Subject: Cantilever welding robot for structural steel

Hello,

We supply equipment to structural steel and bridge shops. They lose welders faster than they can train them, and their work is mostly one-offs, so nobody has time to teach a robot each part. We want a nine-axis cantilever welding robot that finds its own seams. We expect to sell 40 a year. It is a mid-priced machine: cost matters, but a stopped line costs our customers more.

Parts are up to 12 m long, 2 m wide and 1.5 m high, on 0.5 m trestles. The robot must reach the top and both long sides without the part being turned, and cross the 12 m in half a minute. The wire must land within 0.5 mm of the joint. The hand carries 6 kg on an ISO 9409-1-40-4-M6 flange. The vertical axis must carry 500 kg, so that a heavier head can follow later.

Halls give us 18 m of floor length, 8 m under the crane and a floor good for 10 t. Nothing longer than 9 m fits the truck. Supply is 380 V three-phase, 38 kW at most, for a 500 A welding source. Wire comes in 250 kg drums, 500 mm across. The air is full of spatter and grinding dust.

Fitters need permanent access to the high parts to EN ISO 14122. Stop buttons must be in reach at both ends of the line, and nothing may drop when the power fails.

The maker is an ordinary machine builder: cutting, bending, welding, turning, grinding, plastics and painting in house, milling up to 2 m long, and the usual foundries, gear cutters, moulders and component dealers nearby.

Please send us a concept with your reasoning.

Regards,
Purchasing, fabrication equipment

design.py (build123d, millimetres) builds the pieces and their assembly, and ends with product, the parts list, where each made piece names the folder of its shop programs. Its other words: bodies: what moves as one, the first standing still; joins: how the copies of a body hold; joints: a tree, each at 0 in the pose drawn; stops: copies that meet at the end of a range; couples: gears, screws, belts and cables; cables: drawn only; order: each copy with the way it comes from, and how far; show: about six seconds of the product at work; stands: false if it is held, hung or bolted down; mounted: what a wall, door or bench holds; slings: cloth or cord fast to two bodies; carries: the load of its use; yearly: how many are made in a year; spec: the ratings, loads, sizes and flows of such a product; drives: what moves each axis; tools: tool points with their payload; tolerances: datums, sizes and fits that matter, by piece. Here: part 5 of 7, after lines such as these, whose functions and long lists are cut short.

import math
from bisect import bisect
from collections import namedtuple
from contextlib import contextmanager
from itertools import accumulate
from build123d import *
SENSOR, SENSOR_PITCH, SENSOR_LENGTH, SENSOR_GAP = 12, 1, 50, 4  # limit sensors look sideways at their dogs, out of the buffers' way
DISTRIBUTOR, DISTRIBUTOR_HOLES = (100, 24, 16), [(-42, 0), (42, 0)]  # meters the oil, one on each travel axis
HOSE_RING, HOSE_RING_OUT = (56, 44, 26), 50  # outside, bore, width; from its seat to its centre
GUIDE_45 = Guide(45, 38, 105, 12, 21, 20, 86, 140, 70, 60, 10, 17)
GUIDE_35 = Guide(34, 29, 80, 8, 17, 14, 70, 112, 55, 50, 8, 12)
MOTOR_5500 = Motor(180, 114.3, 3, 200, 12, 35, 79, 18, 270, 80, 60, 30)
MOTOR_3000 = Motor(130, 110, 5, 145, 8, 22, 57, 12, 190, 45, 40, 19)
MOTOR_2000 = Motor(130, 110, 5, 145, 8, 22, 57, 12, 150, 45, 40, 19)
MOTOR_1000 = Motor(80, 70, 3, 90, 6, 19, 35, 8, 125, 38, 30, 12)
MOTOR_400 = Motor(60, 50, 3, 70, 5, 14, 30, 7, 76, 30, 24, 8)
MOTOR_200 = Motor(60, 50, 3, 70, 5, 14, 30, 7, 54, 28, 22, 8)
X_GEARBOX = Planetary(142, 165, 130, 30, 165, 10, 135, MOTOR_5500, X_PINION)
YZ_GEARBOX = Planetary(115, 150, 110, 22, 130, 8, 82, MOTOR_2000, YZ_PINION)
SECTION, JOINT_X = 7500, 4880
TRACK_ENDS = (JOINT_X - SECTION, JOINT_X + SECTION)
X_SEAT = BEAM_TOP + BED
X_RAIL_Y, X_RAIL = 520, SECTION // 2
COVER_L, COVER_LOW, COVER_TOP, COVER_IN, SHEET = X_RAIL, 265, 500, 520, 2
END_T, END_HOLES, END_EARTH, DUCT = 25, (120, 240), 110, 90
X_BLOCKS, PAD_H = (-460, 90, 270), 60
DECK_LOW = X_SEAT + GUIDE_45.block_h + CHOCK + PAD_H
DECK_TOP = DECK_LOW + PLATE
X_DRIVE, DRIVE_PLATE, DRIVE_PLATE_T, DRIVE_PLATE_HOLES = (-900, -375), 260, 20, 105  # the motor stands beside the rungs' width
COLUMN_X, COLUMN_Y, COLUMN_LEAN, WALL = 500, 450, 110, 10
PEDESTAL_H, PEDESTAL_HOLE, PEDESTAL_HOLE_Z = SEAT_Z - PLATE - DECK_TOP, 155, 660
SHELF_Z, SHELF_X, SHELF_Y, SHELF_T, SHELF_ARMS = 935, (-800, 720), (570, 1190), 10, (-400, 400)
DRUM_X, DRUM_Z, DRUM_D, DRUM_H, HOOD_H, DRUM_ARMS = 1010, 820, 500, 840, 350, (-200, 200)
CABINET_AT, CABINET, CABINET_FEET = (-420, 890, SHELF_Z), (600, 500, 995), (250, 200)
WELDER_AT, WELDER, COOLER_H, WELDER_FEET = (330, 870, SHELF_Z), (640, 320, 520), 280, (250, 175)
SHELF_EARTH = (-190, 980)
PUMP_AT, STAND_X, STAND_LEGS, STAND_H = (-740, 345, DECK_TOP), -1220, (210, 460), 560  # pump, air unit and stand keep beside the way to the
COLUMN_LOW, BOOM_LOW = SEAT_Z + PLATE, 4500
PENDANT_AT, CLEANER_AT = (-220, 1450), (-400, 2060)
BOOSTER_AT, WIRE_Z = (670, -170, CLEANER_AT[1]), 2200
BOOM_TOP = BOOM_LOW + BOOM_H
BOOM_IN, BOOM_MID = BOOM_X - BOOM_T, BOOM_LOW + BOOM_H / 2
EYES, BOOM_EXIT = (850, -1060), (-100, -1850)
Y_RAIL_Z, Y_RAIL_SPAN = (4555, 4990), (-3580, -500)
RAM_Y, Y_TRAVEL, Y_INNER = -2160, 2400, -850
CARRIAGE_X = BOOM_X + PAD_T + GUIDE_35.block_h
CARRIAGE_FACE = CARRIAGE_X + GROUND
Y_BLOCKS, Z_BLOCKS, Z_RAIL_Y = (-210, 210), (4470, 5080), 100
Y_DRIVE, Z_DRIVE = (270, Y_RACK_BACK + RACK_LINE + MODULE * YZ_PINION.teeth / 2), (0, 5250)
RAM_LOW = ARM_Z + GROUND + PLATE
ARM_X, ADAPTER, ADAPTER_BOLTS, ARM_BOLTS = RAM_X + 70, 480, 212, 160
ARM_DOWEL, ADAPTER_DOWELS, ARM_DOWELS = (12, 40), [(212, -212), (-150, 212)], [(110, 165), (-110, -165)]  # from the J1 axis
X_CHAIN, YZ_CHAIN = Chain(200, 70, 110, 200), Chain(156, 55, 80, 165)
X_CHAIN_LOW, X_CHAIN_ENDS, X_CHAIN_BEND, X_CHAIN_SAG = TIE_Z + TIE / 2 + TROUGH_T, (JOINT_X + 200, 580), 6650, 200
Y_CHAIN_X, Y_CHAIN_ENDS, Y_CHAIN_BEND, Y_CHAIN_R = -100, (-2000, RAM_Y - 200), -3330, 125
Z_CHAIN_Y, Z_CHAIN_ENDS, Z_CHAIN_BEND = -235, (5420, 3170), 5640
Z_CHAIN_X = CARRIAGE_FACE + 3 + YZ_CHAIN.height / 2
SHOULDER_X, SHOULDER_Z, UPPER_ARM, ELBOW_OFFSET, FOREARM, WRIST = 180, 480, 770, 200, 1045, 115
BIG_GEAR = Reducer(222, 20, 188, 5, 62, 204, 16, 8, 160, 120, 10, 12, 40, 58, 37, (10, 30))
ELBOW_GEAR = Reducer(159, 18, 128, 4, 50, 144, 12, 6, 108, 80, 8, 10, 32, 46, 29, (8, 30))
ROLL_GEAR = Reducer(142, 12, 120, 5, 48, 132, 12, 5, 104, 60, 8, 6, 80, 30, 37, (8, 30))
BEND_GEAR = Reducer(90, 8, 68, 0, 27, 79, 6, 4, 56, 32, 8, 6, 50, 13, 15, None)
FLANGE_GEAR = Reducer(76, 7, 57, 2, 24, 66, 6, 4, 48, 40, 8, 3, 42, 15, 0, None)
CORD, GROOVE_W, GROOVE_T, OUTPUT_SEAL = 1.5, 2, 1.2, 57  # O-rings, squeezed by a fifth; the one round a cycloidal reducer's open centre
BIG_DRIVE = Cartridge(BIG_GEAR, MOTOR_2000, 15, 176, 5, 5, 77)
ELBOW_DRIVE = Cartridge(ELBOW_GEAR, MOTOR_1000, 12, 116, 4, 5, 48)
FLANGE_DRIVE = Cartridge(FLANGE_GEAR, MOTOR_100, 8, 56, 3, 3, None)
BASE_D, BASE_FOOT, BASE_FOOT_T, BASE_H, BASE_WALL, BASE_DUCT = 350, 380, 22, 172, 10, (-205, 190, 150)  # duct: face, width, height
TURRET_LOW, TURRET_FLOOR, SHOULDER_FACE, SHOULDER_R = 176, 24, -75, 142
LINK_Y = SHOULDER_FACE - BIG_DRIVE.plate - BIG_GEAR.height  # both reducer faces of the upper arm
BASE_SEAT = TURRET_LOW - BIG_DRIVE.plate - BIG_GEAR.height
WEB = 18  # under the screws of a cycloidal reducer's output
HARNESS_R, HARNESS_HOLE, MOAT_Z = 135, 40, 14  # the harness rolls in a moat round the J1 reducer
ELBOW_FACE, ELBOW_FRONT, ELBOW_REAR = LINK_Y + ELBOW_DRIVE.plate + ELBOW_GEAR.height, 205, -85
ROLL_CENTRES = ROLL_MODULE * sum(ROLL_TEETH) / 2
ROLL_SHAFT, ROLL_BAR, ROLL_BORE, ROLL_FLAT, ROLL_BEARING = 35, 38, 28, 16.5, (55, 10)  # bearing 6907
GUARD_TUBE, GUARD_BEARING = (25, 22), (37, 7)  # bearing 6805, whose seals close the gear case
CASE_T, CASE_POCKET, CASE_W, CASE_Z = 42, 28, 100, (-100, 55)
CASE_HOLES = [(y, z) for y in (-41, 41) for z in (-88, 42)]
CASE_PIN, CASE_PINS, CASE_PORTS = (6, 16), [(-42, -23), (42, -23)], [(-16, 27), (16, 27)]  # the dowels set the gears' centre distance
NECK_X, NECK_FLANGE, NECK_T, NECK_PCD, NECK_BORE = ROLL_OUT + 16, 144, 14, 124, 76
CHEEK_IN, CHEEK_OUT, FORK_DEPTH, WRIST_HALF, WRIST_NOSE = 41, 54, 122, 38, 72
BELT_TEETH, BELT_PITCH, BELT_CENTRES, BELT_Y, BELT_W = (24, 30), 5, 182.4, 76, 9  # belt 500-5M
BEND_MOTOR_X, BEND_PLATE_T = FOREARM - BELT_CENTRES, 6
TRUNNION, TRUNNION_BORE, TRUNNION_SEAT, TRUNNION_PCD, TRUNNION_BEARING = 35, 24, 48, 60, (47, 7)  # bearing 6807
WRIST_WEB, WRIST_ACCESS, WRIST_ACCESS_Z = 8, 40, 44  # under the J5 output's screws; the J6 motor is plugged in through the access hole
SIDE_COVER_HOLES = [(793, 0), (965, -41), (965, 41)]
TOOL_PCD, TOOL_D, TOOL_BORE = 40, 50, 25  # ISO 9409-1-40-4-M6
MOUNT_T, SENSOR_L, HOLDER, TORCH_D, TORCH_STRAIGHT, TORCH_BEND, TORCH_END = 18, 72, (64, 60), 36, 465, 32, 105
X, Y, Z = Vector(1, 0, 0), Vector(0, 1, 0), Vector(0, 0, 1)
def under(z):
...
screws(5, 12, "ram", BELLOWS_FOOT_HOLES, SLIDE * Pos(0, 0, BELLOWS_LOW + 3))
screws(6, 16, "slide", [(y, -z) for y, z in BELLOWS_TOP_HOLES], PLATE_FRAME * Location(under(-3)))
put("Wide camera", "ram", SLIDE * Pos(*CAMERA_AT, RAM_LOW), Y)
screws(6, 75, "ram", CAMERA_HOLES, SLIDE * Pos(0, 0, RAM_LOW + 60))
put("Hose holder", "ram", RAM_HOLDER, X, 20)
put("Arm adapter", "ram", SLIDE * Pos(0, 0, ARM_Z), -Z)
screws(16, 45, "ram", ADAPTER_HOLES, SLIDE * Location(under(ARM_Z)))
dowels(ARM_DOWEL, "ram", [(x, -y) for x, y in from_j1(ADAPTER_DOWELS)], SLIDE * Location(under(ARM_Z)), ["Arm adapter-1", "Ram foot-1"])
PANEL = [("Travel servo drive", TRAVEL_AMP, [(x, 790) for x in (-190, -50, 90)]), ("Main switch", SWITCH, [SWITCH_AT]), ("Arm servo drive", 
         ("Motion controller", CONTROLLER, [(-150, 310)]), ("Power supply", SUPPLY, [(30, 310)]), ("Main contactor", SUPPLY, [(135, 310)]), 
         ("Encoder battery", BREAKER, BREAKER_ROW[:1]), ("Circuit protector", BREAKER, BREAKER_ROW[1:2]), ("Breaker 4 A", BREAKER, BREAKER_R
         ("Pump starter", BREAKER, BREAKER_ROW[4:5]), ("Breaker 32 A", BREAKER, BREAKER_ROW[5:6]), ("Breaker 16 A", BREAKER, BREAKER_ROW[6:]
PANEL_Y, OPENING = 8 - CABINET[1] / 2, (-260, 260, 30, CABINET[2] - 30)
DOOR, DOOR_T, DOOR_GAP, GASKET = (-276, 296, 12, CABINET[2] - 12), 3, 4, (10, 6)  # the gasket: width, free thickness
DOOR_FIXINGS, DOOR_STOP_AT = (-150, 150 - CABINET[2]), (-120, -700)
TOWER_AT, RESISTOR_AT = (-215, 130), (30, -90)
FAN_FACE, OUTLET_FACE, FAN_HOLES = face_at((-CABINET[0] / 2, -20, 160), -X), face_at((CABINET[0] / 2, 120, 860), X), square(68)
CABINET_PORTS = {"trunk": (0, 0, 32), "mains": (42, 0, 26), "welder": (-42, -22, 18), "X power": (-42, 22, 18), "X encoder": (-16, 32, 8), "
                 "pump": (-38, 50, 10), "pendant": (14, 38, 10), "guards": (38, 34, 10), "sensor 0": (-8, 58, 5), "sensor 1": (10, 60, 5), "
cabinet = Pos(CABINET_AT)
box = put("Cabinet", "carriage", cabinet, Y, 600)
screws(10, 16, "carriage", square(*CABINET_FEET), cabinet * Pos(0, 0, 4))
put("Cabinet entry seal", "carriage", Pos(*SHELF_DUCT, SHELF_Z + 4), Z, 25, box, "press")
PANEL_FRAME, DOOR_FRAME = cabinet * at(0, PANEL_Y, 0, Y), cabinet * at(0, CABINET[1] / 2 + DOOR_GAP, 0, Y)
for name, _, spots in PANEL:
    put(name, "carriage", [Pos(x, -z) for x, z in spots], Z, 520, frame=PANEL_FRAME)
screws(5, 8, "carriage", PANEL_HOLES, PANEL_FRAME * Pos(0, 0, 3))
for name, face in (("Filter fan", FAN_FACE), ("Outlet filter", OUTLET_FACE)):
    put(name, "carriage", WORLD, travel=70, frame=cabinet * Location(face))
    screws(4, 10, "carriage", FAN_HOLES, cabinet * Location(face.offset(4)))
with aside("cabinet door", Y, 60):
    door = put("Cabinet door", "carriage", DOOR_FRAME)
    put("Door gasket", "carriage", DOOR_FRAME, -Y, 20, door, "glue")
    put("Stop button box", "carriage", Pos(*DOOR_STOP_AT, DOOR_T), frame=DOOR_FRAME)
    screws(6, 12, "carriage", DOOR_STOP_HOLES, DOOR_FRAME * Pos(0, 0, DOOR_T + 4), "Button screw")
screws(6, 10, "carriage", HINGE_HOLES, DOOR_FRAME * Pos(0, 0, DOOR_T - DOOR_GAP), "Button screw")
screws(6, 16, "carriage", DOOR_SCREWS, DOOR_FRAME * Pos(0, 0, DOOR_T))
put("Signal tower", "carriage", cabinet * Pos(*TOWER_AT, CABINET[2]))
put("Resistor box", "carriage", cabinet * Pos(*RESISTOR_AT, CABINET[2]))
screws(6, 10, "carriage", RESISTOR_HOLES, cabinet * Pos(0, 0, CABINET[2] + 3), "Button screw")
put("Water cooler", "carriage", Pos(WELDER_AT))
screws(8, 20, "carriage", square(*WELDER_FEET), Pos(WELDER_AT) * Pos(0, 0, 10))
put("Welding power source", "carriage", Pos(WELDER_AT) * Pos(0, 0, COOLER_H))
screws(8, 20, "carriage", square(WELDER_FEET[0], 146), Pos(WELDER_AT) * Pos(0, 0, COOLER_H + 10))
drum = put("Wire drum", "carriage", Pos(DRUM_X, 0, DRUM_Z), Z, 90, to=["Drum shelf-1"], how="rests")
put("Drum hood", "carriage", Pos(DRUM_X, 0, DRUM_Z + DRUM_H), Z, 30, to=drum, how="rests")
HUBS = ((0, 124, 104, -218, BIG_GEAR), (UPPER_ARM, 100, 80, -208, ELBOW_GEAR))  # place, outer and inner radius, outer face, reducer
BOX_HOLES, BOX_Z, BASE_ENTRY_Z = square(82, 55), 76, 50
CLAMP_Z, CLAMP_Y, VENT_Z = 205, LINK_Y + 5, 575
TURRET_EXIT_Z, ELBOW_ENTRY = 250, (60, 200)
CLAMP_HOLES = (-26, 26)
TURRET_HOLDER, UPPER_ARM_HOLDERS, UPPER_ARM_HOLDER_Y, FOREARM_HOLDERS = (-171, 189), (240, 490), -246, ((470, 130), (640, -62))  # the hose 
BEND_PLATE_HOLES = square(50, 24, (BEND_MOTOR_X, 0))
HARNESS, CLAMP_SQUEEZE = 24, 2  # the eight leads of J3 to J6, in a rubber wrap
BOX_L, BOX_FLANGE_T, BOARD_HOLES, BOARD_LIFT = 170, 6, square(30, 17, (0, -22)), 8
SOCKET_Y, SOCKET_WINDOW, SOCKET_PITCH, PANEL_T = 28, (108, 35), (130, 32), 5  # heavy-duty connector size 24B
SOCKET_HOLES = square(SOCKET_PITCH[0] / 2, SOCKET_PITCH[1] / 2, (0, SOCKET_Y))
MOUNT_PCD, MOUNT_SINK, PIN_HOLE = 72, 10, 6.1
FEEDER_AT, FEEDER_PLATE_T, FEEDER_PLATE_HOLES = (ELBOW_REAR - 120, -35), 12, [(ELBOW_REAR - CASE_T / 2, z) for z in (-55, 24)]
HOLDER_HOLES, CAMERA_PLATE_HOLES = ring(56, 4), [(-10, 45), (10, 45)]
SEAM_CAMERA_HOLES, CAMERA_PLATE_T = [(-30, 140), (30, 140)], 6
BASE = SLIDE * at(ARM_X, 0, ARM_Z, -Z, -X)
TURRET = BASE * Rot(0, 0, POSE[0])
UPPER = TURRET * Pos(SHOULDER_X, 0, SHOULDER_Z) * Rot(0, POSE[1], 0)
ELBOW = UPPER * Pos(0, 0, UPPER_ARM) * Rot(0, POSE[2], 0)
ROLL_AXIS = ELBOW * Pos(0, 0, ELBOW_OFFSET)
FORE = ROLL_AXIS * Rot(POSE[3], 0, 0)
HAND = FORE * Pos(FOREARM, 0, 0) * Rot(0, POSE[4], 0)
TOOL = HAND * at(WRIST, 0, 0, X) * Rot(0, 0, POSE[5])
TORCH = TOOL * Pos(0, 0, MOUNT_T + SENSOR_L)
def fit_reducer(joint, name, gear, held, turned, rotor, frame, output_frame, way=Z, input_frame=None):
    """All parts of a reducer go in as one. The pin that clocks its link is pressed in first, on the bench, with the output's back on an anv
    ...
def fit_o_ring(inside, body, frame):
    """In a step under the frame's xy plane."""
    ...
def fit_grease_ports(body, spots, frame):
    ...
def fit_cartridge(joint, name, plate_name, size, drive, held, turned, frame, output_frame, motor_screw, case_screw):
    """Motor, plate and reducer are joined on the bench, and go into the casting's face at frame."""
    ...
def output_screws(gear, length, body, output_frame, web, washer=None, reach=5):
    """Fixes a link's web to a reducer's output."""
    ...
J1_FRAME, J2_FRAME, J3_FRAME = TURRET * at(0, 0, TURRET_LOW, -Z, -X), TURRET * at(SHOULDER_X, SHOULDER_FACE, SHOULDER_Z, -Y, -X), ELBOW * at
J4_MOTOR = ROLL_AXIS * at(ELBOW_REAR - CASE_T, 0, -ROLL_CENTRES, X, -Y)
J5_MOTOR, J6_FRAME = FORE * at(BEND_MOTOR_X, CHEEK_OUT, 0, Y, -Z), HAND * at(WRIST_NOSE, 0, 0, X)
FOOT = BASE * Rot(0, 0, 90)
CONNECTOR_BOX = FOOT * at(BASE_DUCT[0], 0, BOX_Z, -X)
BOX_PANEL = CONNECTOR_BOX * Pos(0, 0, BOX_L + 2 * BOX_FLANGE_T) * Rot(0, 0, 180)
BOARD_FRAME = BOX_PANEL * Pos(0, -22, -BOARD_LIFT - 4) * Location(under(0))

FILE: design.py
with aside("arm", Z, 100, BASE):
    turret = put("Turret", "turret", TURRET)
    put("Harness grommet", "turret", at(2 - BASE_D / 2, 0, TURRET_EXIT_Z, -X), -X, 30, turret, "press", TURRET)
    output = FOOT * Location(under(BASE_SEAT + BIG_GEAR.height))
    fit_cartridge("J1", "Large", "Large motor plate", "2 kW", BIG_DRIVE, "turret", "ram", J1_FRAME, output, 25, 50)
    with aside("arm base", -Z, 100, FOOT):
        base = put("Arm base", "ram", FOOT)
        fit_o_ring(OUTPUT_SEAL, "ram", FOOT * Pos(0, 0, BASE_SEAT))
    output_screws(BIG_GEAR, 35, "ram", output, WEB)
    with aside("connector box", Z, 40, CONNECTOR_BOX):
        foot = put("Connector box foot", "ram", CONNECTOR_BOX)
        tube = put("Connector box", "ram", at(0, 0, BOX_FLANGE_T, Y, Z), to=foot, frame=CONNECTOR_BOX)
        put("Connector box rim", "ram", Pos(0, 0, BOX_FLANGE_T + BOX_L), to=tube, frame=CONNECTOR_BOX)
    screws(6, 16, "ram", BOX_HOLES, CONNECTOR_BOX * Pos(0, 0, BOX_FLANGE_T))
    with aside("connector panel", Z, 60, BOX_PANEL):
        put("Connector panel", "ram", BOX_PANEL)
        put("Board standoff", "ram", [Pos(*p, -BOARD_LIFT - 4) for p in BOARD_HOLES], -Z, frame=BOX_PANEL)
        screws(3, 10, "ram", BOARD_HOLES, BOX_PANEL * Pos(0, 0, PANEL_T))
        put("Encoder battery board", "ram", WORLD, frame=BOARD_FRAME)
        screws(3, 8, "ram", square(30, 17), BOARD_FRAME * Pos(0, 0, 1.6))
        put("Arm connector", "ram", Pos(0, SOCKET_Y, PANEL_T), frame=BOX_PANEL)
        screws(4, 10, "ram", SOCKET_HOLES, BOX_PANEL * Pos(0, 0, PANEL_T + 6))
    screws(6, 10, "ram", BOX_HOLES, BOX_PANEL * Pos(0, 0, PANEL_T), "Button screw")

    output = UPPER * at(0, LINK_Y + BIG_GEAR.height, 0, -Y)
    fit_cartridge("J2", "Large", "Large motor plate", "2 kW", BIG_DRIVE, "turret", "upper arm", J2_FRAME, output, 25, 50)
    with aside("upper arm", -Y, 60, UPPER):
        put("Upper arm", "upper arm", UPPER)
        for z, *_ in HUBS:
            fit_o_ring(OUTPUT_SEAL, "upper arm", UPPER * at(0, LINK_Y, z, Y))
        put("Harness clamp", "upper arm", at(0, CLAMP_Y, CLAMP_Z - 13, Y, Z), Y, frame=UPPER)
        screws(5, 8, "upper arm", grid(CLAMP_HOLES, [-CLAMP_Z]), UPPER * at(0, CLAMP_Y + SHEET, 0, Y))
    output_screws(BIG_GEAR, 40, "upper arm", output, WEB, "Shoulder clamp ring")

    output = UPPER * at(0, LINK_Y + ELBOW_GEAR.height, UPPER_ARM, -Y)
    with aside("elbow", Y, 40, ELBOW):
        housing = put("Elbow housing", "elbow", ELBOW)
        put("Harness grommet", "elbow", at(ELBOW_ENTRY[0], ELBOW_FACE + 1, ELBOW_ENTRY[1], -Y), -Y, 30, housing, "press", ELBOW)
        fit_cartridge("J3", "Elbow", "Elbow motor plate", "1 kW", ELBOW_DRIVE, "elbow", "upper arm", J3_FRAME, output, 16, 40)
        along, behind = ROLL_AXIS * at(0, 0, 0, X), ROLL_AXIS * at(ELBOW_REAR, 0, 0, -X, -Y)
        rings = place("Roll bearing outer ring", "elbow", along * Pos(0, 0, ELBOW_REAR)) + place("Roll bearing inner ring", "J4 shaft", along * Pos(0, 0, ELBOW_REAR))
        step(rings, -Z, 20, along)
        JOINS.append([rings[0], housing[0], "press"])
        shaft = put("Roll shaft", "J4 shaft", WORLD, Z, 340, to=rings[1:], how="press", frame=along)
        put("Roll wheel", "J4 shaft", Pos(0, 0, ELBOW_REAR - 24), -Z, 30, shaft, "press", along)
        screws(4, 8, "J4 shaft", [(0, 0)], along * at(ROLL_FLAT + 8, 0, ELBOW_REAR - 7, X), "Set screw")
        dowels(CASE_PIN, "elbow", CASE_PINS, behind * Pos(0, 0, CASE_PIN[1] / 2), housing)
        with aside("roll gear case", Z, 60, behind):
            case = put("Roll gear case", "elbow", behind)
            seat = behind * Pos(0, 0, CASE_T - GUARD_BEARING[1])
            guard_rings = place("Guard tube bearing outer ring", "elbow", seat) + place("Guard tube bearing inner ring", "forearm", seat)
            step(guard_rings, Z, 15, behind)
            JOINS.append([guard_rings[0], case[0], "press"])
            fit_grease_ports("elbow", CASE_PORTS, behind * Pos(0, 0, CASE_T))
            fit_o_ring(MOTOR_400.pilot, "elbow", behind * Pos(0, -ROLL_CENTRES, CASE_T))
        screws(6, 50, "elbow", CASE_HOLES, behind * Pos(0, 0, CASE_T))
        with aside("J4 motor", -Z, 45, J4_MOTOR):
            step([place(f"{part} 400 W", body, J4_MOTOR)[0] for part, body in (("Motor stator", "elbow"), ("Motor brake", "elbow"), ("Motor encoder", "elbow"))] + place("Motor rotor 400 W", "J4 rotor", J4_MOTOR), Z, 0)
            put("Roll pinion", "J4 rotor", Location(under(MOTOR_400.shaft_l)), Z, 30, frame=J4_MOTOR)
            screws(4, 8, "J4 rotor", [(0, 0)], J4_MOTOR * at(-15, 0, MOTOR_400.shaft_l - 17, -X), "Set screw")
        screws(5, 16, "elbow", ring(MOTOR_400.pcd, 4), J4_MOTOR * Location(under(-MOTOR_400.flange)))
        front, turning = along * Pos(0, 0, ELBOW_FRONT), FORE * at(0, 0, 0, X)
        fit_reducer("J4", "Roll", ROLL_GEAR, "elbow", "forearm", "J4 shaft", front, turning * Pos(0, 0, ELBOW_FRONT))
        screws(ROLL_GEAR.screw, 20, "elbow", ring(ROLL_GEAR.pcd, ROLL_GEAR.count), front * Pos(0, 0, ROLL_GEAR.flange))
        flange = put("Roll flange", "forearm", WORLD, frame=turning)
        output_screws(ROLL_GEAR, 30, "forearm", turning * Pos(0, 0, ELBOW_FRONT), 20)
        put("Cable guard tube", "forearm", Pos(ELBOW_REAR - CASE_T, 0, 0), X, 420, [*flange, guard_rings[1]], "glue", FORE)  # retaining compound at both ends
        bracket = ROLL_AXIS * at(0, CASE_W / 2 + FEEDER_PLATE_T, 0, -Y)
        put("Feeder bracket", "elbow", WORLD, -Z, frame=bracket)
        screws(6, 20, "elbow", [(x, -z) for x, z in FEEDER_PLATE_HOLES], bracket * Location(under(0)))
        FEEDER = bracket * Pos(*FEEDER_AT) * Location(under(0))
        put("Wire feeder", "elbow", WORLD, frame=FEEDER)
        screws(6, 16, "elbow", square(55, 98), FEEDER * Pos(0, 0, 6))
    output_screws(ELBOW_GEAR, 40, "upper arm", output, WEB, "Elbow clamp ring")
    for name, (z, r, inner, face, _) in zip(("Shoulder cover", "Elbow cover"), HUBS):
        put(name, "upper arm", WORLD, frame=UPPER * at(0, face, z, -Y))
        screws(5, 10, "upper arm", ring(inner + r - 6, 4), UPPER * at(0, face - GUIDE_T, z, -Y), "Button screw")

    put("Forearm", "forearm", WORLD, X, frame=FORE)
    screws(6, 30, "forearm", ring(NECK_PCD, 8), turning * Pos(0, 0, NECK_X + NECK_T), sideways=lambda x, y: Vector(x, y) * 2, lift=1)
    wrist = put("Wrist housing", "wrist", HAND, way_of(FORE, X), 150)
    seat, output = FORE * at(FOREARM, CHEEK_OUT + BEND_GEAR.flange, 0, -Y), HAND * at(0, CHEEK_OUT + BEND_GEAR.flange, 0, -Y)
    fit_reducer("J5", "Bend", BEND_GEAR, "forearm", "wrist", "J5 input", seat, output, -Z, output)
    screws(BEND_GEAR.screw, 20, "forearm", ring(BEND_GEAR.pcd, BEND_GEAR.count), seat * Location(under(0)))
    output_screws(BEND_GEAR, 20, "wrist", output, WRIST_WEB, reach=100)  # through the empty bearing seat
    rings = place("Wrist bearing outer ring", "wrist", HAND * at(0, -WRIST_HALF, 0, Y)) + place("Wrist bearing inner ring", "forearm", HAND * at(0, -WRIST_HALF, 0, Y))
    step(rings, -Y, 35, HAND)
    JOINS.append([rings[0], wrist[0], "press"])
    idle = FORE * at(FOREARM, TRUNNION_BEARING[1] - WRIST_HALF, 0, -Y)
    trunnion = put("Trunnion", "forearm", WORLD, travel=30, to=rings[1:], how="press", frame=idle)
    screws(4, 16, "forearm", ring(TRUNNION_PCD, 4), idle * Pos(0, 0, 28))
    put("Trunnion grommet", "forearm", Pos(0, 0, 28), travel=35, to=trunnion, how="press", frame=idle)
    with aside("J5 motor", Z, 130, J5_MOTOR):
        put("Bend motor plate", "forearm", FORE * at(BEND_MOTOR_X, CHEEK_OUT, 0, Y))
        fit_motor("200 W", MOTOR_200, "forearm", "J5 rotor", J5_MOTOR, 12)
    screws(5, 16, "forearm", BEND_PLATE_HOLES, FORE * at(0, CHEEK_OUT + BEND_PLATE_T, 0, Y))
    for name, body, frame in (("Motor pulley", "J5 rotor", FORE * at(BEND_MOTOR_X, BELT_Y, 0, Y, -Z)), ("Reducer pulley", "J5 input", HAND * at(0, BELT_Y, 0, Y))):
        put(name, body, WORLD, travel=30, frame=frame)
        screws(4, 6, body, [(0, 0)], frame * at(-13, 0, -10, -X), "Set screw", sideways=lambda x, y: Y * -60, lift=14)
    step(place("Wrist belt", "forearm", FORE * at(BEND_MOTOR_X, BELT_Y, 0, Y)), Z, 0, in_place="wound")  # looped over the pulleys as they go on, then tensioned by the motor plate
    for s in (-1, 1):
        put("Forearm side cover", "forearm", WORLD, frame=FORE * at(0, s * CHEEK_OUT, 0, s * Y))
        screws(4, 16, "forearm", SIDE_COVER_HOLES, FORE * at(0, s * (CHEEK_OUT + 6), 0, s * Y))

    output = TOOL * Pos(0, 0, -11 - FLANGE_GEAR.height)
    fit_cartridge("J6", "Flange", "Wrist motor plate", "100 W", FLANGE_DRIVE, "wrist", "flange", J6_FRAME, output, 12, 25)
    flange = put("Tool flange", "flange", WORLD, frame=TOOL)
    output_screws(FLANGE_GEAR, 12, "flange", output, 7)
    put("Flange pin", "flange", Pos(TOOL_PCD / 2, 0, -8), to=flange, how="press", frame=TOOL)
    put("Wrist access cap", "wrist", Pos(0, 0, WRIST_ACCESS_Z), Z, 10, wrist, "press", HAND)
screws(16, 45, "ram", square(ARM_BOLTS), BASE * Pos(0, 0, BASE_FOOT_T), sideways=lambda x, y: Vector(x, y) * 1.5)
dowels(ARM_DOWEL, "ram", ARM_DOWELS, FOOT * Pos(0, 0, BASE_FOOT_T), [*base, "Arm adapter-1"])
put("Hose holder", "turret", at(0, *TURRET_HOLDER, -Y), -Y, 20, frame=TURRET)
put("Hose holder", "upper arm", [at(0, UPPER_ARM_HOLDER_Y, z, -Y, Z) for z in UPPER_ARM_HOLDERS], -Y, 20, frame=UPPER)
for x, z in FOREARM_HOLDERS:
    put("Hose holder", "forearm", WORLD, Z, 20, frame=FORE * at(x, 0, z, math.copysign(1, z) * Z))
put("Torch mount", "flange", WORLD, frame=TOOL)
screws(6, 16, "flange", ring(TOOL_PCD, 4), TOOL * Pos(0, 0, MOUNT_T - MOUNT_SINK))
put("Collision sensor", "flange", Pos(0, 0, MOUNT_T), frame=TOOL)
screws(5, 25, "flange", ring(MOUNT_PCD, 4, 0), TOOL * Pos(0, 0, MOUNT_T + 8))
put("Torch holder", "flange", WORLD, frame=TORCH)
screws(5, 70, "flange", HOLDER_HOLES, TORCH * Pos(0, 0, HOLDER[1]))
CAMERA_PLATE = TORCH * at(0, -HOLDER[0] / 2, 0, -Y)
with aside("seam camera", Z, 40, CAMERA_PLATE):
    put("Camera bracket", "flange", CAMERA_PLATE)
    put("Seam camera", "flange", Pos(0, 0, CAMERA_PLATE_T), frame=CAMERA_PLATE)
    screws(5, 12, "flange", [(x, -y) for x, y in SEAM_CAMERA_HOLES], CAMERA_PLATE * Location(under(0)))
screws(5, 16, "flange", CAMERA_PLATE_HOLES, CAMERA_PLATE * Pos(0, 0, CAMERA_PLATE_T))
put("Welding torch", "flange", WORLD, Z, 200, frame=TORCH)
screws(8, 12, "flange", [(0, 18), (0, 42)], TORCH * at(TORCH_D / 2 - 1 + 12, 0, 0, X), "Set screw")


# ================================================================ cables and hoses
CABLES, EARTH, BLUE, OIL = [], "green-yellow plastic", "blue plastic", "#c8b890 plastic"


def via(body, frame, *points, heading=None):
    return [(body, Vector(point(frame, *p)), heading and Vector(way_of(frame, heading))) for p in points]


def fixed(*points):
    return via("carriage", WORLD, *points)


def joined(legs):
    spots = [spot for leg in legs for spot in leg]
    return [spot for k, spot in enumerate(spots) if not k or (spot[1] - spots[k - 1][1]).length > 2]


def headed(*legs):
    """A point that has no heading takes the mean of the ways from the point before it and to the one after."""
    spots = joined(legs)
    unit = lambda a, b: (spots[b][1] - spots[a][1]).normalized()
    means = [unit(0, 1), *((unit(k - 1, k) + unit(k, k + 1)).normalized() for k in range(1, len(spots) - 1)), unit(-2, -1)]
    return [(body, p, mean if way is None else way * math.copysign(1, way.dot(mean))) for (body, p, way), mean in zip(spots, means)]


def cornered(*legs):
    """The legs' points are corners, each rounded as widely as its two sides allow."""
    spots = joined(legs)
    sides = [b[1] - a[1] for a, b in zip(spots, spots[1:])]
    ways = [side.normalized() for side in sides]
    turns = [0, *(math.tan(math.radians(u.get_angle(v)) / 2) for u, v in zip(ways, ways[1:])), 0]
    rooms = [side.length / (a + b + 1e-6) for side, a, b in zip(sides, turns, turns[1:])]
    line = [(*spots[0][:2], ways[0])]
    for (body, p, _), u, v, turn, radius in zip(spots[1:], ways, ways[1:], turns[1:], map(min, rooms, rooms[1:])):
        crown = [(body, p + (v - u).normalized() * radius * (math.hypot(1, turn) - 1), (u + v).normalized())] if turn > 0.4 else []
        line += [(body, p - u * radius * turn, u), *crown, (body, p + v * radius * turn, v)] if turn > 0.005 else [(body, p, u)]
    return joined([line, [(*spots[-1][:2], ways[-1])]])


def abreast(leg, side, across, up):
    """The way of one lead in a bundle that follows the leg. At its start, across lies toward side."""
    line = []
    for body, p, way in headed(leg):
        side = (side - way * side.dot(way)).normalized()
        line.append((body, p + side * across + way.cross(side) * up, way))
    return line


def cable(d, *legs, finish="black rubber"):
    CABLES.append({"d": d, "finish": finish, "through": [[body, [round(v, 1) for v in p], [round(v, 3) for v in way]] for body, p, way in headed(*legs)]})


def wire(d, *legs, **words):
    cable(d, cornered(*legs), **words)


def in_chain(name, body, run, across):
    """The points along a drag chain's middle, so far across it."""
    chain, corners, radius = run
    pins = chain_path(corners, radius, chain.pitch)
    bent = lambda k: pins[k - 1][1].get_angle(pins[k + 1][1]) > 5
    return [via(body, PLACES[name][0], (p.X, p.Y, across), heading=left.cross(Z))[0] for k, (p, left) in enumerate(pins) if k % 4 == 0 or k >= len(pins) - 2 or bent(k)]


def plugs(body, motor, frame, reach):
    """The last stretch of a motor's power and brake lead, and of its encoder lead."""
    power, encoder = (motor.frame / 2 + motor.plug, 0.15 * motor.frame - motor.stator), (motor.frame / 2, -motor.stator - motor.brake - motor.encoder / 2)
    return [via(body, frame, (0, y + reach, z), (0, y, z)) for y, z in (power, encoder)]

def into_sensor(body, frame):
    return via(body, frame, (0, 0, SENSOR_LENGTH + 30), (0, 0, SENSOR_LENGTH))


# In the cabinet
WIRING_LEVEL, UNITS = 350, {name: unit for name, unit, _ in PANEL}  # from the panel
TRAVEL_DRIVES, ARM_DRIVES = ([(name, k) for k in range(len(PLACES[name]))] for name in ("Travel servo drive", "Arm servo drive"))
MAIN_SWITCH, CONTACTOR, PROTECTOR, MOTION, SAFETY, STARTER = ((name, 0) for name in ("Main switch", "Main contactor", "Circuit protector", "Motion controller", "Safety relay", "Pump starter"))


def terminal(unit, level=WIRING_LEVEL):
    """From the terminals on the front of a unit (name, copy) toward the door."""
    name, copy = unit
    return via("carriage", PLACES[name][copy], *((0, UNITS[name].height / 4, z) for z in (UNITS[name].depth + 14, level)))


def link(d, source, *loads, **words):
    for load in loads:
        wire(d, terminal(source), terminal(load)[::-1], **words)


def to_the_seal(unit, port, d=None):
    """From a unit to its port in the cabinet's floor."""
    x, y, size = CABINET_PORTS[port]
    level = max(SHELF_DUCT[1] + y - CABINET_AT[1] - PANEL_Y, UNITS[unit[0]].depth + 14 + 5 * (d or size), 240 * (unit == MAIN_SWITCH))
    return [*terminal(unit, level), *fixed(*((SHELF_DUCT[0] + x, SHELF_DUCT[1] + y, SHELF_Z + z) for z in (110, 12)))]


def to_the_pedestal(unit, port):
    x, y, _ = CABINET_PORTS[port]
    return [*to_the_seal(unit, port), *fixed((SHELF_DUCT[0] + x, SHELF_DUCT[1] + y, PEDESTAL_HOLE_Z - y), *((x - PEDESTAL_PORTS[0], COLUMN_Y + out, PEDESTAL_HOLE_Z - y) for out in (120, -20)))]


def on_the_welder(x, y, z):
    """x from its front, y from its middle, z from the cooler's foot."""
    return WELDER_AT[0] + WELDER[0] / 2 + x, WELDER_AT[1] + y, SHELF_Z + z


link(22, MAIN_SWITCH, CONTACTOR)
link(6, MAIN_SWITCH, ("Breaker 4 A", 0))
link(6, ("Power supply", 0), ("Breaker 4 A", 0), PROTECTOR)
link(18, CONTACTOR, ("Breaker 40 A", 0))
link(14, CONTACTOR, ("Breaker 32 A", 0), STARTER, *(("Breaker 16 A", k) for k in range(3)))
link(14, ("Breaker 32 A", 0), TRAVEL_DRIVES[0])
for k, drives in enumerate((TRAVEL_DRIVES[1:2], TRAVEL_DRIVES[2:], ARM_DRIVES)):
    link(10, ("Breaker 16 A", k), *drives)
link(5, PROTECTOR, MOTION, SAFETY, *TRAVEL_DRIVES, *ARM_DRIVES)
link(5, SAFETY, CONTACTOR, MOTION, *TRAVEL_DRIVES, *ARM_DRIVES, finish="yellow plastic")
link(5, MOTION, STARTER, *TRAVEL_DRIVES, *ARM_DRIVES, finish=BLUE)
link(4, ("Encoder battery", 0), *TRAVEL_DRIVES)
for k, unit in enumerate(TRAVEL_DRIVES):
    wire(8, terminal(unit, 300), via("carriage", cabinet, *((RESISTOR_AT[0] + 40 * k - 40, 0, CABINET[2] - z) for z in (70, 8))))
wire(5, terminal(PROTECTOR, 170), via("carriage", cabinet * Location(FAN_FACE), (0, 0, -90), (0, 0, -60)))
wire(5, terminal(MOTION), via("carriage", cabinet, (*TOWER_AT, 600), (*TOWER_AT, CABINET[2] - 14)))
wire(5, terminal(SAFETY), via("carriage", DOOR_FRAME, (DOOR[0] + 60, -300, -60), (*DOOR_STOP_AT, -60), (*DOOR_STOP_AT, 0)), finish="yellow plastic")  # slack by the hinges
for unit, d in (*zip(TRAVEL_DRIVES[2:] + ARM_DRIVES, (12, *[10] * 6)), (MOTION, 8), (PROTECTOR, 6)):  # these go on in the trunk, with those of the Y drive
    wire(d, to_the_seal(unit, "trunk", d))
wire(5, to_the_seal(SAFETY, "pendant", 5), finish="yellow plastic")  # the stop button's cores of the pendant's cable
wire(8, to_the_seal(MAIN_SWITCH, "earth"), fixed((SHELF_DUCT[0] + 40, SHELF_DUCT[1] - 32, 850), (*SHELF_EARTH, 850), (*SHELF_EARTH, SHELF_Z - SHELF_T - 16)), finish=EARTH)
for unit, port, aside_y, y, z in ((("Breaker 40 A", 0), "welder", 8, 0, 485), (MOTION, "welder control", -18, -70, 535)):
    (x0, y0, d), (x1, y1) = CABINET_PORTS[port], WELDER_DUCT
    wire(d, to_the_seal(unit, port), fixed(*((SHELF_DUCT[0] + x0, SHELF_DUCT[1] + y0, z0) for z0 in (915, 800)), (x1, y1 + aside_y, 800), (x1, y1 + aside_y, 1000), (x1, y1 + aside_y, 1200), on_the_welder(-WELDER[0] - 70, y, z), on_the_welder(-WELDER[0], y, z)))
wire(8, fixed(*(on_the_welder(-WELDER[0] - x, 70, z) for x, z in ((0, 395), (80, 395), (80, 195), (0, 195)))))  # the cooler's supply
for y, colour in ((40, BLUE), (80, "red plastic")):  # water out and back, into the hose package
    wire(10, fixed(on_the_welder(0, y, 240), on_the_welder(120, y, 240), on_the_welder(180, 70, 400)), finish=colour)


# Mains, air, gas, work lead and the guards' circuit: on the trough's floor below the glide rails, then along the X chain
def from_the_welder(y, z, out, lane, x=0):
    """From its front, round the shelf's end and into the pedestal. lane: off the hole's centre."""
    return fixed(on_the_welder(x, y, z), on_the_welder(out, y, z), on_the_welder(out, y, PEDESTAL_HOLE_Z + lane[1] - SHELF_Z), *((PEDESTAL_PORTS[0] + lane[0], COLUMN_Y + out, PEDESTAL_HOLE_Z + lane[1]) for out in (320, 200, -20)))


def on_the_track(x, y, z):
    return via("track", WORLD, (TRACK_ENDS[0] + x, y, z))


def into_the_trough(start, lane, z):
    """start: off the supply duct's centre."""
    return [*on_the_track(-END_T - 20, start[0], SUPPLY_Z + start[1]), *on_the_track(100, start[0], SUPPLY_Z + start[1]), *on_the_track(400, lane, z), *on_the_track(600, lane, z)]


SUPPLY_PLATE, CHAIN_PLATE = (PLACES[name][0] * Pos(0, 0, END_T) for name in ("Supply end plate", "Chain end plate"))
X_CHAIN_TOP, AIR_PORT = X_CHAIN_SEAT + X_CHAIN.height / 2, (AIR_AT[0] + 40, DECK_TOP + 205)


def to_the_air_unit(y, out):
    """From y in the pedestal's window, behind the ladder and along the pump. out: how far outside the inner hose."""
    behind, beside, before, port = -COLUMN_X - 80 - out, PUMP_AT[1] - 115 - out, AIR_PORT[0] + 50, AIR_AT[1] - 35 - out
    return fixed((-COLUMN_X, y, X_CHAIN_TOP), (behind, y, X_CHAIN_TOP), (behind, beside, X_CHAIN_TOP), *((*p, AIR_PORT[1] - out) for p in ((before, beside), (before, port), (AIR_PORT[0], port))))


for d, feed, start, lane, end in (
        (26, [], (0, -15), 0, [*fixed((42 - PEDESTAL_PORTS[0], 0, PEDESTAL_HOLE_Z)), *to_the_pedestal(MAIN_SWITCH, "mains")[::-1]]),
        (12, [], (22, 12), 42, to_the_air_unit(30, 0)),
        (12, [], (4, 20), 24, [*fixed((305, 24, X_CHAIN_TOP)), *from_the_welder(110, 340, 130, (-35, -20))[::-1]]),
        (18, [], (-18, 12), -36, [*fixed((350, -36, X_CHAIN_TOP)), *from_the_welder(-70, COOLER_H + 260, 150, (10, -20), 20)[::-1]]),
        (10, via("track", SUPPLY_PLATE, (*GUARD_SOCKET_AT, 85), (*GUARD_SOCKET_AT, 130), (-26, SUPPLY_Z - 14, 130)), (26, -14), 58, [*fixed((38 - PEDESTAL_PORTS[0], 58, X_CHAIN_TOP)), *to_the_pedestal(SAFETY, "guards")[::-1]])):
    low = X_CHAIN_LOW + d / 2
    cable(d, cornered(feed, into_the_trough(start, lane, low), via("track", WORLD, (JOINT_X - 500, lane, low), (JOINT_X - 300, lane, low), (JOINT_X + 50, lane, X_CHAIN_LOW + 35), (X_CHAIN_ENDS[0], lane, X_CHAIN_LOW + 35))),
          in_chain("X drag chain", "carriage", x_chain_run(), -lane)[1:-1], cornered(fixed((X_CHAIN_ENDS[1], lane, X_CHAIN_TOP), (COLUMN_X - 20, lane, X_CHAIN_TOP)), end))
socket_y, socket_z = GUARD_SOCKET_AT
up_the_post = lambda x: via("track", WORLD, (x, STOP_LEAD_Y, 6), (x, STOP_POST_Y - 80, 150), (x, STOP_POST_Y - 80, END_STOP_AT[1] - 36))  # both leads are steel-armoured, as they cross the floor
wire(8, via("track", SUPPLY_PLATE, (socket_y, socket_z - 33, 30), (socket_y, 160, 30), (-STOP_LEAD_Y, 160, 30), (-STOP_LEAD_Y, 6, 30)), up_the_post(STOP_POST_X[0]))
wire(8, via("track", SUPPLY_PLATE, (socket_y + 22, socket_z, 45), (-20, socket_z, 70), (26, SUPPLY_Z - 12, 60)), on_the_track(-END_T - 20, -26, SUPPLY_Z - 12), on_the_track(30, -26, SUPPLY_Z - 12),
     on_the_track(30, -120, SUPPLY_Z - 12), on_the_track(200, -120, X_CHAIN_LOW + 2), on_the_track(400, -120, X_CHAIN_LOW + 2),  # outside the trough, on the cross ties
     via("track", WORLD, (TRACK_ENDS[1] - 400, -120, X_CHAIN_LOW + 2), (TRACK_ENDS[1] - 50, -112, socket_z)),
     via("track", CHAIN_PLATE, (-112, socket_z, -END_T), (-112, socket_z, 30), (-112, 160, 30), (STOP_LEAD_Y, 160, 30), (STOP_LEAD_Y, 6, 30)), up_the_post(STOP_POST_X[1]))
wire(8, on_the_track(-80, 250, 10), on_the_track(-80, 120, 10), on_the_track(-80, 0, END_EARTH), on_the_track(-END_T - 16, 0, END_EARTH), finish=EARTH)  # from the hall

# On the X carriage
X_MOTOR = X_FRAME * Pos(0, 0, -X_GEARBOX.length)
for port, s, end in zip(("X power", "X encoder"), (-1, 1), plugs("carriage", MOTOR_5500, X_MOTOR, 100)):
    z = PEDESTAL_HOLE_Z + 25 * s
    wire(CABINET_PORTS[port][2], to_the_pedestal(TRAVEL_DRIVES[0], port), fixed((CABINET_PORTS[port][0] - PEDESTAL_PORTS[0], -PEDESTAL_PORTS[1], z), (-COLUMN_X, -PEDESTAL_PORTS[1], z), (-640, -PEDESTAL_PORTS[1], z), (-740, -540, 840 + 60 * s)), end)
for k, (spot, x) in enumerate(zip(PLACES["Limit sensor"], (-300, 100))):
    port = CABINET_PORTS[f"sensor {k}"]
    wire(5, to_the_pedestal(MOTION, f"sensor {k}"), fixed((port[0] - PEDESTAL_PORTS[0], 250, PEDESTAL_HOLE_Z - port[1]), (x, 150, 520), (x, 150, 380), (spot.position.X, 280, X_SENSOR_Z)), into_sensor("carriage", spot)[1:])
wire(10, to_the_pedestal(STARTER, "pump"), fixed((-378, PEDESTAL_PORTS[1], 630), (-COLUMN_X, PEDESTAL_PORTS[1], 630), (-570, PEDESTAL_PORTS[1], 630), (-570, 500, 650), (-1080, 560, 850), (STAND_X + 45, 560, 850)))
wire(8, fixed((STAND_X + 45, 560, 900), (-1100, 560, 900), (*PUMP_AT[:2], 930), (*PUMP_AT[:2], DECK_TOP + 350)))
COIL = [(PENDANT_AT[0] - 105 + 170 * math.sin(a), -COLUMN_Y - 112 - 2.2 * a, PENDANT_AT[1] - 28 + (205 + 9 * math.sin(a / 3)) * math.cos(a)) for a in (math.pi * k / 3 for k in range(4, 22))]
cable(10, cornered(via("carriage", Pos(PENDANT_FOOT), (-82, 0, 4), (-82, 0, -60), (-140, -45, -70))), fixed(*COIL, (-300, -620, 1060), (-290, -600, 740), (-400, -590, 570), (-560, -560, 545)),
      cornered(fixed((-640, -460, 580), (-660, -310, 620), (-COLUMN_X, -300, 620), (-326, -290, 620)), to_the_pedestal(MOTION, "pendant")[::-1]))


def out_at_the_booster(y, z):
    """Up the column, and out through its wall beside the wire."""
    return fixed((250, BOOSTER_AT[1] + y, 1500), (250, BOOSTER_AT[1] + y, WIRE_Z + z), (ram_wall_x(WIRE_Z), BOOSTER_AT[1] + y, WIRE_Z + z), (530, BOOSTER_AT[1] + y, WIRE_Z + z))


def into_cleaner(z):
    return fixed(*((CLEANER_X - 50, CLEANER_AT[0] + y, z) for y in (130, 55)))


wire(8, to_the_pedestal(MOTION, "cleaner"), fixed((12 - PEDESTAL_PORTS[0], 200, 700)), out_at_the_booster(-13, 5), into_cleaner(2220))
wire(8, to_the_air_unit(-30, 25)[::-1], fixed((100, -40, X_CHAIN_TOP)), out_at_the_booster(-5, -13), into_cleaner(2190), finish=BLUE)  # air for the reamer and the cutter
wire(6, from_the_welder(0, 340, 100, (-30, 15)), fixed((310, 200, 675)), out_at_the_booster(13, 0), fixed((560, BOOSTER_AT[1] + 25, WIRE_Z - 50), (BOOSTER_AT[0] - 70, BOOSTER_AT[1] + 25, WIRE_Z - 50)))


# Trunk, hose package, wire conduit and oil, up to the Y carriage. The trunk and the package (welding current, gas, water, feeder control) are bundles drawn as one
def up_to_the_slide(start, x, end):
    """Through the diaphragms of column and boom, and along the Y chain in the lane x."""
    lane, low, high = Y_CHAIN_X + x, BOOM_TOP + YZ_CHAIN.height / 2, CHAIN_ARM_TOP + YZ_CHAIN.height / 2
    climb = fixed((x, 0, 3100), (x, 0, BOOM_LOW - 50), (x, 0, BOOM_MID), (x, -500, BOOM_MID), (lane, -1000, BOOM_MID), (lane, -1500, BOOM_MID), (lane, -1700, BOOM_MID),
                  (lane, BOOM_EXIT[1], low), (lane, BOOM_EXIT[1] - 80, low), (lane, Y_CHAIN_ENDS[0], low))
    return [*cornered(start, climb), *in_chain("Y drag chain", "carriage", y_chain_run(), -x)[1:-2], *cornered(via("slide", WORLD, (lane, Y_CHAIN_ENDS[1], high)), on_the_slide((lane, -50 - x / 2, high)), end)]


def on_the_slide(*points):
    return via("slide", SLIDE, *points)


def out_of_junction(port, reach):
    down, out, _ = JUNCTION_PORTS[port]
    return via("slide", PLACES["Junction box"][0], *((x, down, JUNCTION_ENTRY + out) for x in (-20, -JUNCTION[1] / 2 - 6, -JUNCTION[1] / 2 - reach)))


def through_the_plate(y, z, lane):
    """A U through the carriage plate's duct, so far off its middle, and up into a lane of the Z chain."""
    low = SLIDE_DUCT[1] - 15 + z
    return on_the_slide((215 + z, SLIDE_DUCT[0] + 45 + y, low), (Z_CHAIN_X + 5, SLIDE_DUCT[0] - 12 + y, low), (Z_CHAIN_X + 5, (SLIDE_DUCT[0] + y + Z_CHAIN_Y + lane) / 2, 5350), (Z_CHAIN_X, Z_CHAIN_Y + lane, Z_CHAIN_ENDS[0] + 30))

def down_the_ram(lane):
    return in_chain("Z drag chain", "ram", z_chain_run(), lane)[1:] + via("ram", SLIDE, (TRAY_X - GUIDE_T - YZ_CHAIN.height / 2, Z_CHAIN_Y + lane, TRAY_Z[0] + 35), heading=Z)


cable(32, up_to_the_slide([*to_the_pedestal(TRAVEL_DRIVES[1], "trunk"), *fixed((-PEDESTAL_PORTS[0], 200, PEDESTAL_HOLE_Z), (0, 0, 1200))], 0, out_of_junction("trunk", 210)[::-1]))
cable(30, cornered(out_of_junction("arm", 280), through_the_plate(16, 2, 0)), down_the_ram(0), via("ram", SLIDE, (745, -330, 2945), (760, -490, 2835)),
      cornered(via("ram", SLIDE, (760, -590, 2780), (730, -730, 2700)), via("ram", BOX_PANEL, (0, SOCKET_Y, 260), (0, SOCKET_Y, PANEL_T + 110))))
cable(8, cornered(out_of_junction("wide camera", 290), through_the_plate(8, 26, -22)), down_the_ram(-22),
      cornered(via("ram", SLIDE, (735, -255, 3050), (780, -240, 2980), (840, 100, 2880), *((CAMERA_AT[0] + x, CAMERA_AT[1], RAM_LOW + 30) for x in (200, 125)))))
Y_MOTOR, Z_MOTOR = (frame * Pos(0, 0, -YZ_GEARBOX.length) for frame in (Y_FRAME, Z_FRAME))
for lead, d, y_end, z_end in zip(("power", "encoder"), (12, 7), plugs("slide", MOTOR_2000, Y_MOTOR, 250), plugs("slide", MOTOR_3000, Z_MOTOR, 150)):
    wire(d, out_of_junction(f"Y {lead}", 6 * d), on_the_slide((395 - d, 100, 5470), (395 - d, Y_DRIVE[0], 5470)), y_end)
    wire(d, out_of_junction(f"Z {lead}", 100), z_end)
for k, spot in enumerate(PLACES["Limit sensor"][2:]):
    y = SLIDE_DUCT[0] + 3 * k - 6
    to_y = on_the_slide((270, y + 30, 5230), (320, y, 5225), (400, y, 5235), (400, y, 5100), (415, spot.position.Y - RAM_Y, 4950))
    to_z = on_the_slide((400, 130, 5430), (390, 170, 5330), (390, 175, 5000), (420, 270, 4930), (500, 290, spot.position.Z + 40))
    wire(4, out_of_junction(f"sensor {k}", 50 if k % 2 else 260), to_z if k % 2 else to_y, into_sensor("slide", spot))
wire(6, out_of_junction("earth", 50), on_the_slide((290, *SLIDE_EARTH), (CARRIAGE_X - 16, *SLIDE_EARTH)), finish=EARTH)  # the trunk's earth core
wire(6, via("slide", PLACES["Junction box"][0], (5, -20, 170), (5, -20, 230), (*LID_EARTH, 230), (*LID_EARTH, JUNCTION[0] - 16)), finish=EARTH)

# Oil: from the pump to the three distributors, and from these to all fourteen blocks and the three felt rollers
OIL_OUT, X_OIL_Z = (PUMP_AT[1] - 80, DECK_TOP + 50), DECK_LOW - 4  # close under the deck, where the lines cross the chain trough
Y_OIL_X, Z_OIL_X, OIL_HALF = CARRIAGE_X - DISTRIBUTOR[2] / 2, CARRIAGE_FACE + DISTRIBUTOR[2] / 2, DISTRIBUTOR[1] / 2
under_the_deck = lambda x, y: fixed(*((X_OIL_HOLE[0] + x, X_OIL_HOLE[1], z) for z in (OIL_OUT[1], 400)), *((X_DISTRIBUTOR[0] - back, y, X_OIL_Z) for back in (70, OIL_HALF)))
wire(6, fixed((X_OIL_HOLE[0] - 4, *OIL_OUT)), under_the_deck(-4, 0), finish=OIL)
wire(4, fixed(*((X_DRIVE[0], X_DRIVE[1] + X_OILER[1], z) for z in (DECK_LOW - DRIVE_PLATE_T + 12, DECK_TOP + 10, OIL_OUT[1])), (X_OIL_HOLE[0] + 4, X_DRIVE[1] + X_OILER[1], OIL_OUT[1])), under_the_deck(4, -24), finish=OIL)
for s in (-1, 1):
    for k, (x, end) in enumerate(zip(X_BLOCKS, (1, -1, 1))):
        face, y, z = x + end * GUIDE_45.block_l / 2, s * (30 - 10 * k), X_SEAT + 54
        wire(4, fixed((X_DISTRIBUTOR[0] + OIL_HALF, y, X_OIL_Z), (-510 + 10 * k, y, X_OIL_Z), (-510 + 10 * k, s * 300, X_OIL_Z), (-510 + 10 * k, s * (465 - 8 * k), X_OIL_Z),
                      (face + 50 * end, s * (465 - 8 * k), X_OIL_Z), (face + 50 * end, s * X_RAIL_Y, z), (face, s * X_RAIL_Y, z)), finish=OIL)
    for t, rail, block_z in zip((-1, 1), Y_RAIL_Z, Z_BLOCKS):
        wire(4, on_the_slide((Y_OIL_X - 3, 24 * s, Y_DISTRIBUTOR_Z + t * OIL_HALF), (Y_OIL_X - 3, 24 * s, rail), (Y_OIL_X - 3, s * (Y_BLOCKS[1] - GUIDE_35.block_l / 2), rail)), finish=OIL)
        face = block_z - t * GUIDE_35.block_l / 2
        wire(4, on_the_slide(*((Z_OIL_X, 18 * s, Z_DISTRIBUTOR_Z + t * z) for z in (OIL_HALF, 100)), *((Z_OIL_X, s * Z_RAIL_Y, face - t * z) for z in (60, 0))), finish=OIL)
down_the_plate = lambda s: on_the_slide(*((Y_OIL_X + 2, s * Z_RAIL_Y, z) for z in (5330, 5150, Y_DISTRIBUTOR_Z)), (Y_OIL_X + 2, s * DISTRIBUTOR[0] / 2, Y_DISTRIBUTOR_Z))
cable(6, up_to_the_slide(fixed((-690, *OIL_OUT), (-690, 150, OIL_OUT[1]), (-660, 52, 660), (-COLUMN_X, 52, 660), (24, 52, 660), (24, 0, 1500)), 24, [*on_the_slide((200, -80, 5370)), *down_the_plate(-1)]), finish=OIL)
wire(6, on_the_slide((Y_OIL_X, 0, Y_DISTRIBUTOR_Z + OIL_HALF), (Y_OIL_X, 0, OIL_HOLE_Z), (Z_OIL_X, 0, OIL_HOLE_Z), (Z_OIL_X, 0, Z_DISTRIBUTOR_Z - OIL_HALF)), finish=OIL)
wire(4, on_the_slide((CARRIAGE_FACE - 12, *YZ_OILERS[1]), (CARRIAGE_X - 20, *YZ_OILERS[1])), down_the_plate(1), finish=OIL)
wire(4, on_the_slide((CARRIAGE_X + 12, *YZ_OILERS[0]), (CARRIAGE_FACE + 16, *YZ_OILERS[0]), (390, 160, 5200), (388, 160, 4930), (Z_OIL_X, 30, 4870), (Z_OIL_X, 30, Z_DISTRIBUTOR_Z + OIL_HALF)), finish=OIL)

# The dress pack runs outside the arm. It slides in its holders, and hangs in a loop at each joint: 1.3 m for J1, 0.9 m for J2, 1 m for J3
ring_centre = lambda body, k: via(body, PLACES["Hose holder"][k], *((x, 0, HOSE_RING_OUT) for x in (-15, 15)), heading=X)
DRESS = [*via("ram", SLIDE, (850, -190, 2945)), *ring_centre("ram", 0), *via("turret", TURRET, (120, -340, 230), (20, -400, 430), (-140, -380, 480), (-260, -310, 370), (-200, -240, 225)), *ring_centre("turret", 1),
         *via("turret", TURRET, (220, -255, 235), (340, -290, 400), (250, -300, 545), (130, -298, 590)), *ring_centre("upper arm", 2), *ring_centre("upper arm", 3)]
round_the_elbow = lambda out: via("elbow", ELBOW, (-130, -290, -90 + out), (-340 - out, -200, 20 + out), (-470 - out, -20, 130 + out))
cable(28, up_to_the_slide([*from_the_welder(70, COOLER_H + 260, 180, (15, 25), 20), *fixed((355, 200, 685), (-42, 0, 1400))], -42, [*on_the_slide((160, -60, 5400)), *through_the_plate(-14, -6, -42)]),
      down_the_ram(-42), abreast(DRESS, Y, -7, 0), round_the_elbow(0), via("elbow", FEEDER, (-140, 45, 60), (-80, 45, 60), heading=X))
wire(12, fixed((DRUM_X, 0, DRUM_Z + DRUM_H + HOOD_H - 17), (DRUM_X, 0, WIRE_Z - 70), *((BOOSTER_AT[0] + x, BOOSTER_AT[1], WIRE_Z) for x in (225, 85))))  # low-friction liners: behind the booster, 33 rad of bends at 0.05 raise 5 N of drag to 26 N
cable(12, up_to_the_slide(fixed(*((x, BOOSTER_AT[1], WIRE_Z) for x in (BOOSTER_AT[0] - 85, ram_wall_x(WIRE_Z) - WALL, 42))), 42, [*on_the_slide((140, -80, 5390)), *through_the_plate(0, -24, 42)]),
      down_the_ram(42), abreast(DRESS, Y, 14, 0), round_the_elbow(30), via("elbow", FEEDER, (-180, 0, 55), (-125, 0, 55), heading=X))
TO_CAMERA = [*via("upper arm", UPPER, (10, -305, 640)), *via("elbow", ELBOW, (130, -290, 10), (280, -190, 130)), *via("forearm", FORE, (420, -110, -40), (530, -30, -100)), *via("forearm", PLACES["Hose holder"][5], *((x, 0, HOSE_RING_OUT) for x in (-15, 15)), heading=X),
             *via("forearm", FORE, (790, -30, -140), (920, -20, -120), (1055, 20, -102), (1138, 45, 10)), *via("flange", CAMERA_PLATE, (0, -20, 60), (0, 68, 60), heading=Y)]
cable(7, cornered(out_of_junction("seam camera", 300), through_the_plate(-4, 27, 24)), down_the_ram(24), abreast(DRESS, Y, 7, 15), TO_CAMERA)
cable(28, TO_CAMERA)  # a corrugated guard over the camera's lead
cable(24, via("elbow", FEEDER, (100, 0, 55), (170, 0, 58), heading=X), via("elbow", ROLL_AXIS, (180, 105, 80)), ring_centre("forearm", 4),
      via("forearm", FORE, (640, 50, 205), (780, 110, 140), (850, 115, -10), (970, 115, -85), (1080, 125, -25), (1062, 130, 80)), cornered(via("flange", TORCH, (12, 135, -15), (0, 150, 95), (0, 55, 95))))
wire(5, via("flange", TOOL, (0, 30, MOUNT_T + 20), (0, 70, MOUNT_T + 20)), via("flange", TORCH, (0, 70, 83)))  # the collision sensor's lead goes on in the torch hose

# The arm's harness: a power and brake lead and an encoder lead for each motor. Round the J1 reducer they lie side by side, in a U that rolls through the joint's whole range
LEADS, ENCODER_LEAD, U_AT = (9, 9, 8, 7, 7, 6), 5, -80
LANES = [HARNESS_R - sum(LEADS) / 2 + edge - d / 2 for edge, d in zip(accumulate(LEADS), LEADS)]
BUNDLES = {6: (10, 15.5, 60), 4: (5.5, 9, 135), 2: (3.5, 5.5, 0)}  # by the number of motors: the circles on which power and encoder leads lie, and the first one's angle
INTO_BASE = cornered(via("ram", BOX_PANEL, (0, SOCKET_Y, PANEL_T - 20), (0, SOCKET_Y, -60)), via("ram", FOOT, (BASE_DUCT[0] - 50, 0, BASE_ENTRY_Z), (-170, 0, BASE_ENTRY_Z)))
INTO_TURRET = cornered(via("turret", TURRET, (*polar(HARNESS_R + 5, 163), TURRET_LOW - 38), (-HARNESS_R, 0, TURRET_LOW - 38), (-HARNESS_R, 0, TURRET_LOW + 5), (-HARNESS_R, 0, TURRET_LOW + 18)))
TO_ELBOW = [*cornered(via("turret", TURRET, (-HARNESS_R, 0, TURRET_EXIT_Z - 30), (-HARNESS_R, 0, TURRET_EXIT_Z), (-165, 0, TURRET_EXIT_Z), (-250, 0, TURRET_EXIT_Z), (-200, 15, 350))),
            *via("turret", TURRET, (-140, 20, 470), (-115, 10, 640), (-40, -25, 730)),
            *cornered(via("upper arm", UPPER, (-10, -55, 240), (0, -55, 158), *((0, CLAMP_Y + HARNESS / 2, z) for z in (158, CLAMP_Z, 255)), (0, -195, 345), (0, -195, 550), (0, -265, 640))),
            *via("upper arm", UPPER, (110, -285, 700)), *via("elbow", ELBOW, (215, -250, 110), (150, -200, 190)), *via("elbow", ELBOW, (ELBOW_ENTRY[0], -115, ELBOW_ENTRY[1]), (ELBOW_ENTRY[0], -70, ELBOW_ENTRY[1]), heading=Y)]
IN_ELBOW = cornered(via("elbow", ELBOW, (ELBOW_ENTRY[0], -68, ELBOW_ENTRY[1]), (ELBOW_ENTRY[0], -35, ELBOW_ENTRY[1]), (52, -28, 155)))
OUT_OF_ELBOW = via("elbow", ELBOW, (30, -15, 100), (-35, 15, 80), (-70, 75, 25), (-150, 40, 20))
THROUGH_J4 = cornered(OUT_OF_ELBOW, via("elbow", ELBOW, (-210, -60, 60), (-210, -60, ELBOW_OFFSET)), via("elbow", ROLL_AXIS, (-190, 0, 0), (ELBOW_REAR - CASE_T, 0, 0), (0, 0, 0)), via("forearm", FORE, (NECK_X, 0, 0), (700, 0, 0)))


def round_j1(r, lift):
    """Along the moat's floor, up the U and back under the turret, so far off both."""
    radius, middle = (TURRET_LOW - MOAT_Z) / 2 - lift, (TURRET_LOW + MOAT_Z) / 2
    u = [(U_AT - math.degrees(radius * math.sin(a) / HARNESS_R), middle - radius * math.cos(a)) for a in (math.pi * k / 6 for k in range(7))]
    floor = [(a, MOAT_Z + lift) for a in range(U_AT + 200, U_AT, -20)]
    return [*via("ram", FOOT, (*polar(128, 162), BASE_ENTRY_Z - 4), *((*polar(r, a), z) for a, z in floor + u)), *via("turret", TURRET, (*polar(r, 120), TURRET_LOW - lift))]


def bundled(leg, side, motors, k, encoder):
    return abreast(leg, side, *polar(BUNDLES[motors][encoder], BUNDLES[motors][2] + 360 * (k + encoder / 2) / motors))


J1_PLUGS, J2_PLUGS = (plugs("turret", MOTOR_2000, frame * Pos(0, 0, -BIG_DRIVE.spigot), 35) for frame in (J1_FRAME, J2_FRAME))
J3_PLUGS, J4_PLUGS, J5_PLUGS = plugs("elbow", MOTOR_1000, J3_FRAME * Pos(0, 0, -ELBOW_DRIVE.spigot), 35), plugs("elbow", MOTOR_400, J4_MOTOR, 60), plugs("forearm", MOTOR_200, J5_MOTOR, 40)

for k, (power, lane) in enumerate(zip(LEADS, LANES)):
    for encoder, (d, lift) in enumerate(((power, 6), (ENCODER_LEAD, 13))):
        s = 1 - 2 * encoder
        legs = [bundled(INTO_BASE, X, 6, k, encoder), round_j1(lane, lift), bundled(INTO_TURRET, X, 6, k, encoder)]
        if k >= 2:
            legs += [bundled(TO_ELBOW + IN_ELBOW, X, 4, k - 2, encoder)]
        if k >= 4:
            legs += [bundled(THROUGH_J4, Y, 2, k - 4, encoder)]
        ends = (cornered(via("turret", TURRET, (-125, 20, 235), (-70, 100, 270)), J1_PLUGS[encoder]),
                cornered(via("turret", TURRET, (-130, 10, 225), (-125, 25, 260), (-40, 120, 260), (90, 100, 260), (170, 40 + 25 * encoder, 300 + 35 * encoder)), J2_PLUGS[encoder]),
                cornered(via("elbow", ELBOW, (30, -5, 115)), J3_PLUGS[encoder]),
                cornered(OUT_OF_ELBOW, J4_PLUGS[encoder]),
                J5_PLUGS[encoder],
                [*via("forearm", FORE, (795, -20, 16 * s), (832, -47, 25 * s), (875, -70, 16 * s)), *cornered(via("forearm", FORE, (950, -83, 3 * s), (FOREARM, -83, 3 * s), (FOREARM, -55, 3 * s))),
                 *via("wrist", HAND, (3 * s, -33, 2), (7 * s, -21, 14), (17 * s, -5, 21))])
        cable(d, *legs, ends[k])
wire(6, via("ram", BOARD_FRAME, (26, 0, 2), (26, 0, 50)), via("ram", BOX_PANEL, (30, SOCKET_Y, -60), (30, SOCKET_Y, PANEL_T - 20)))
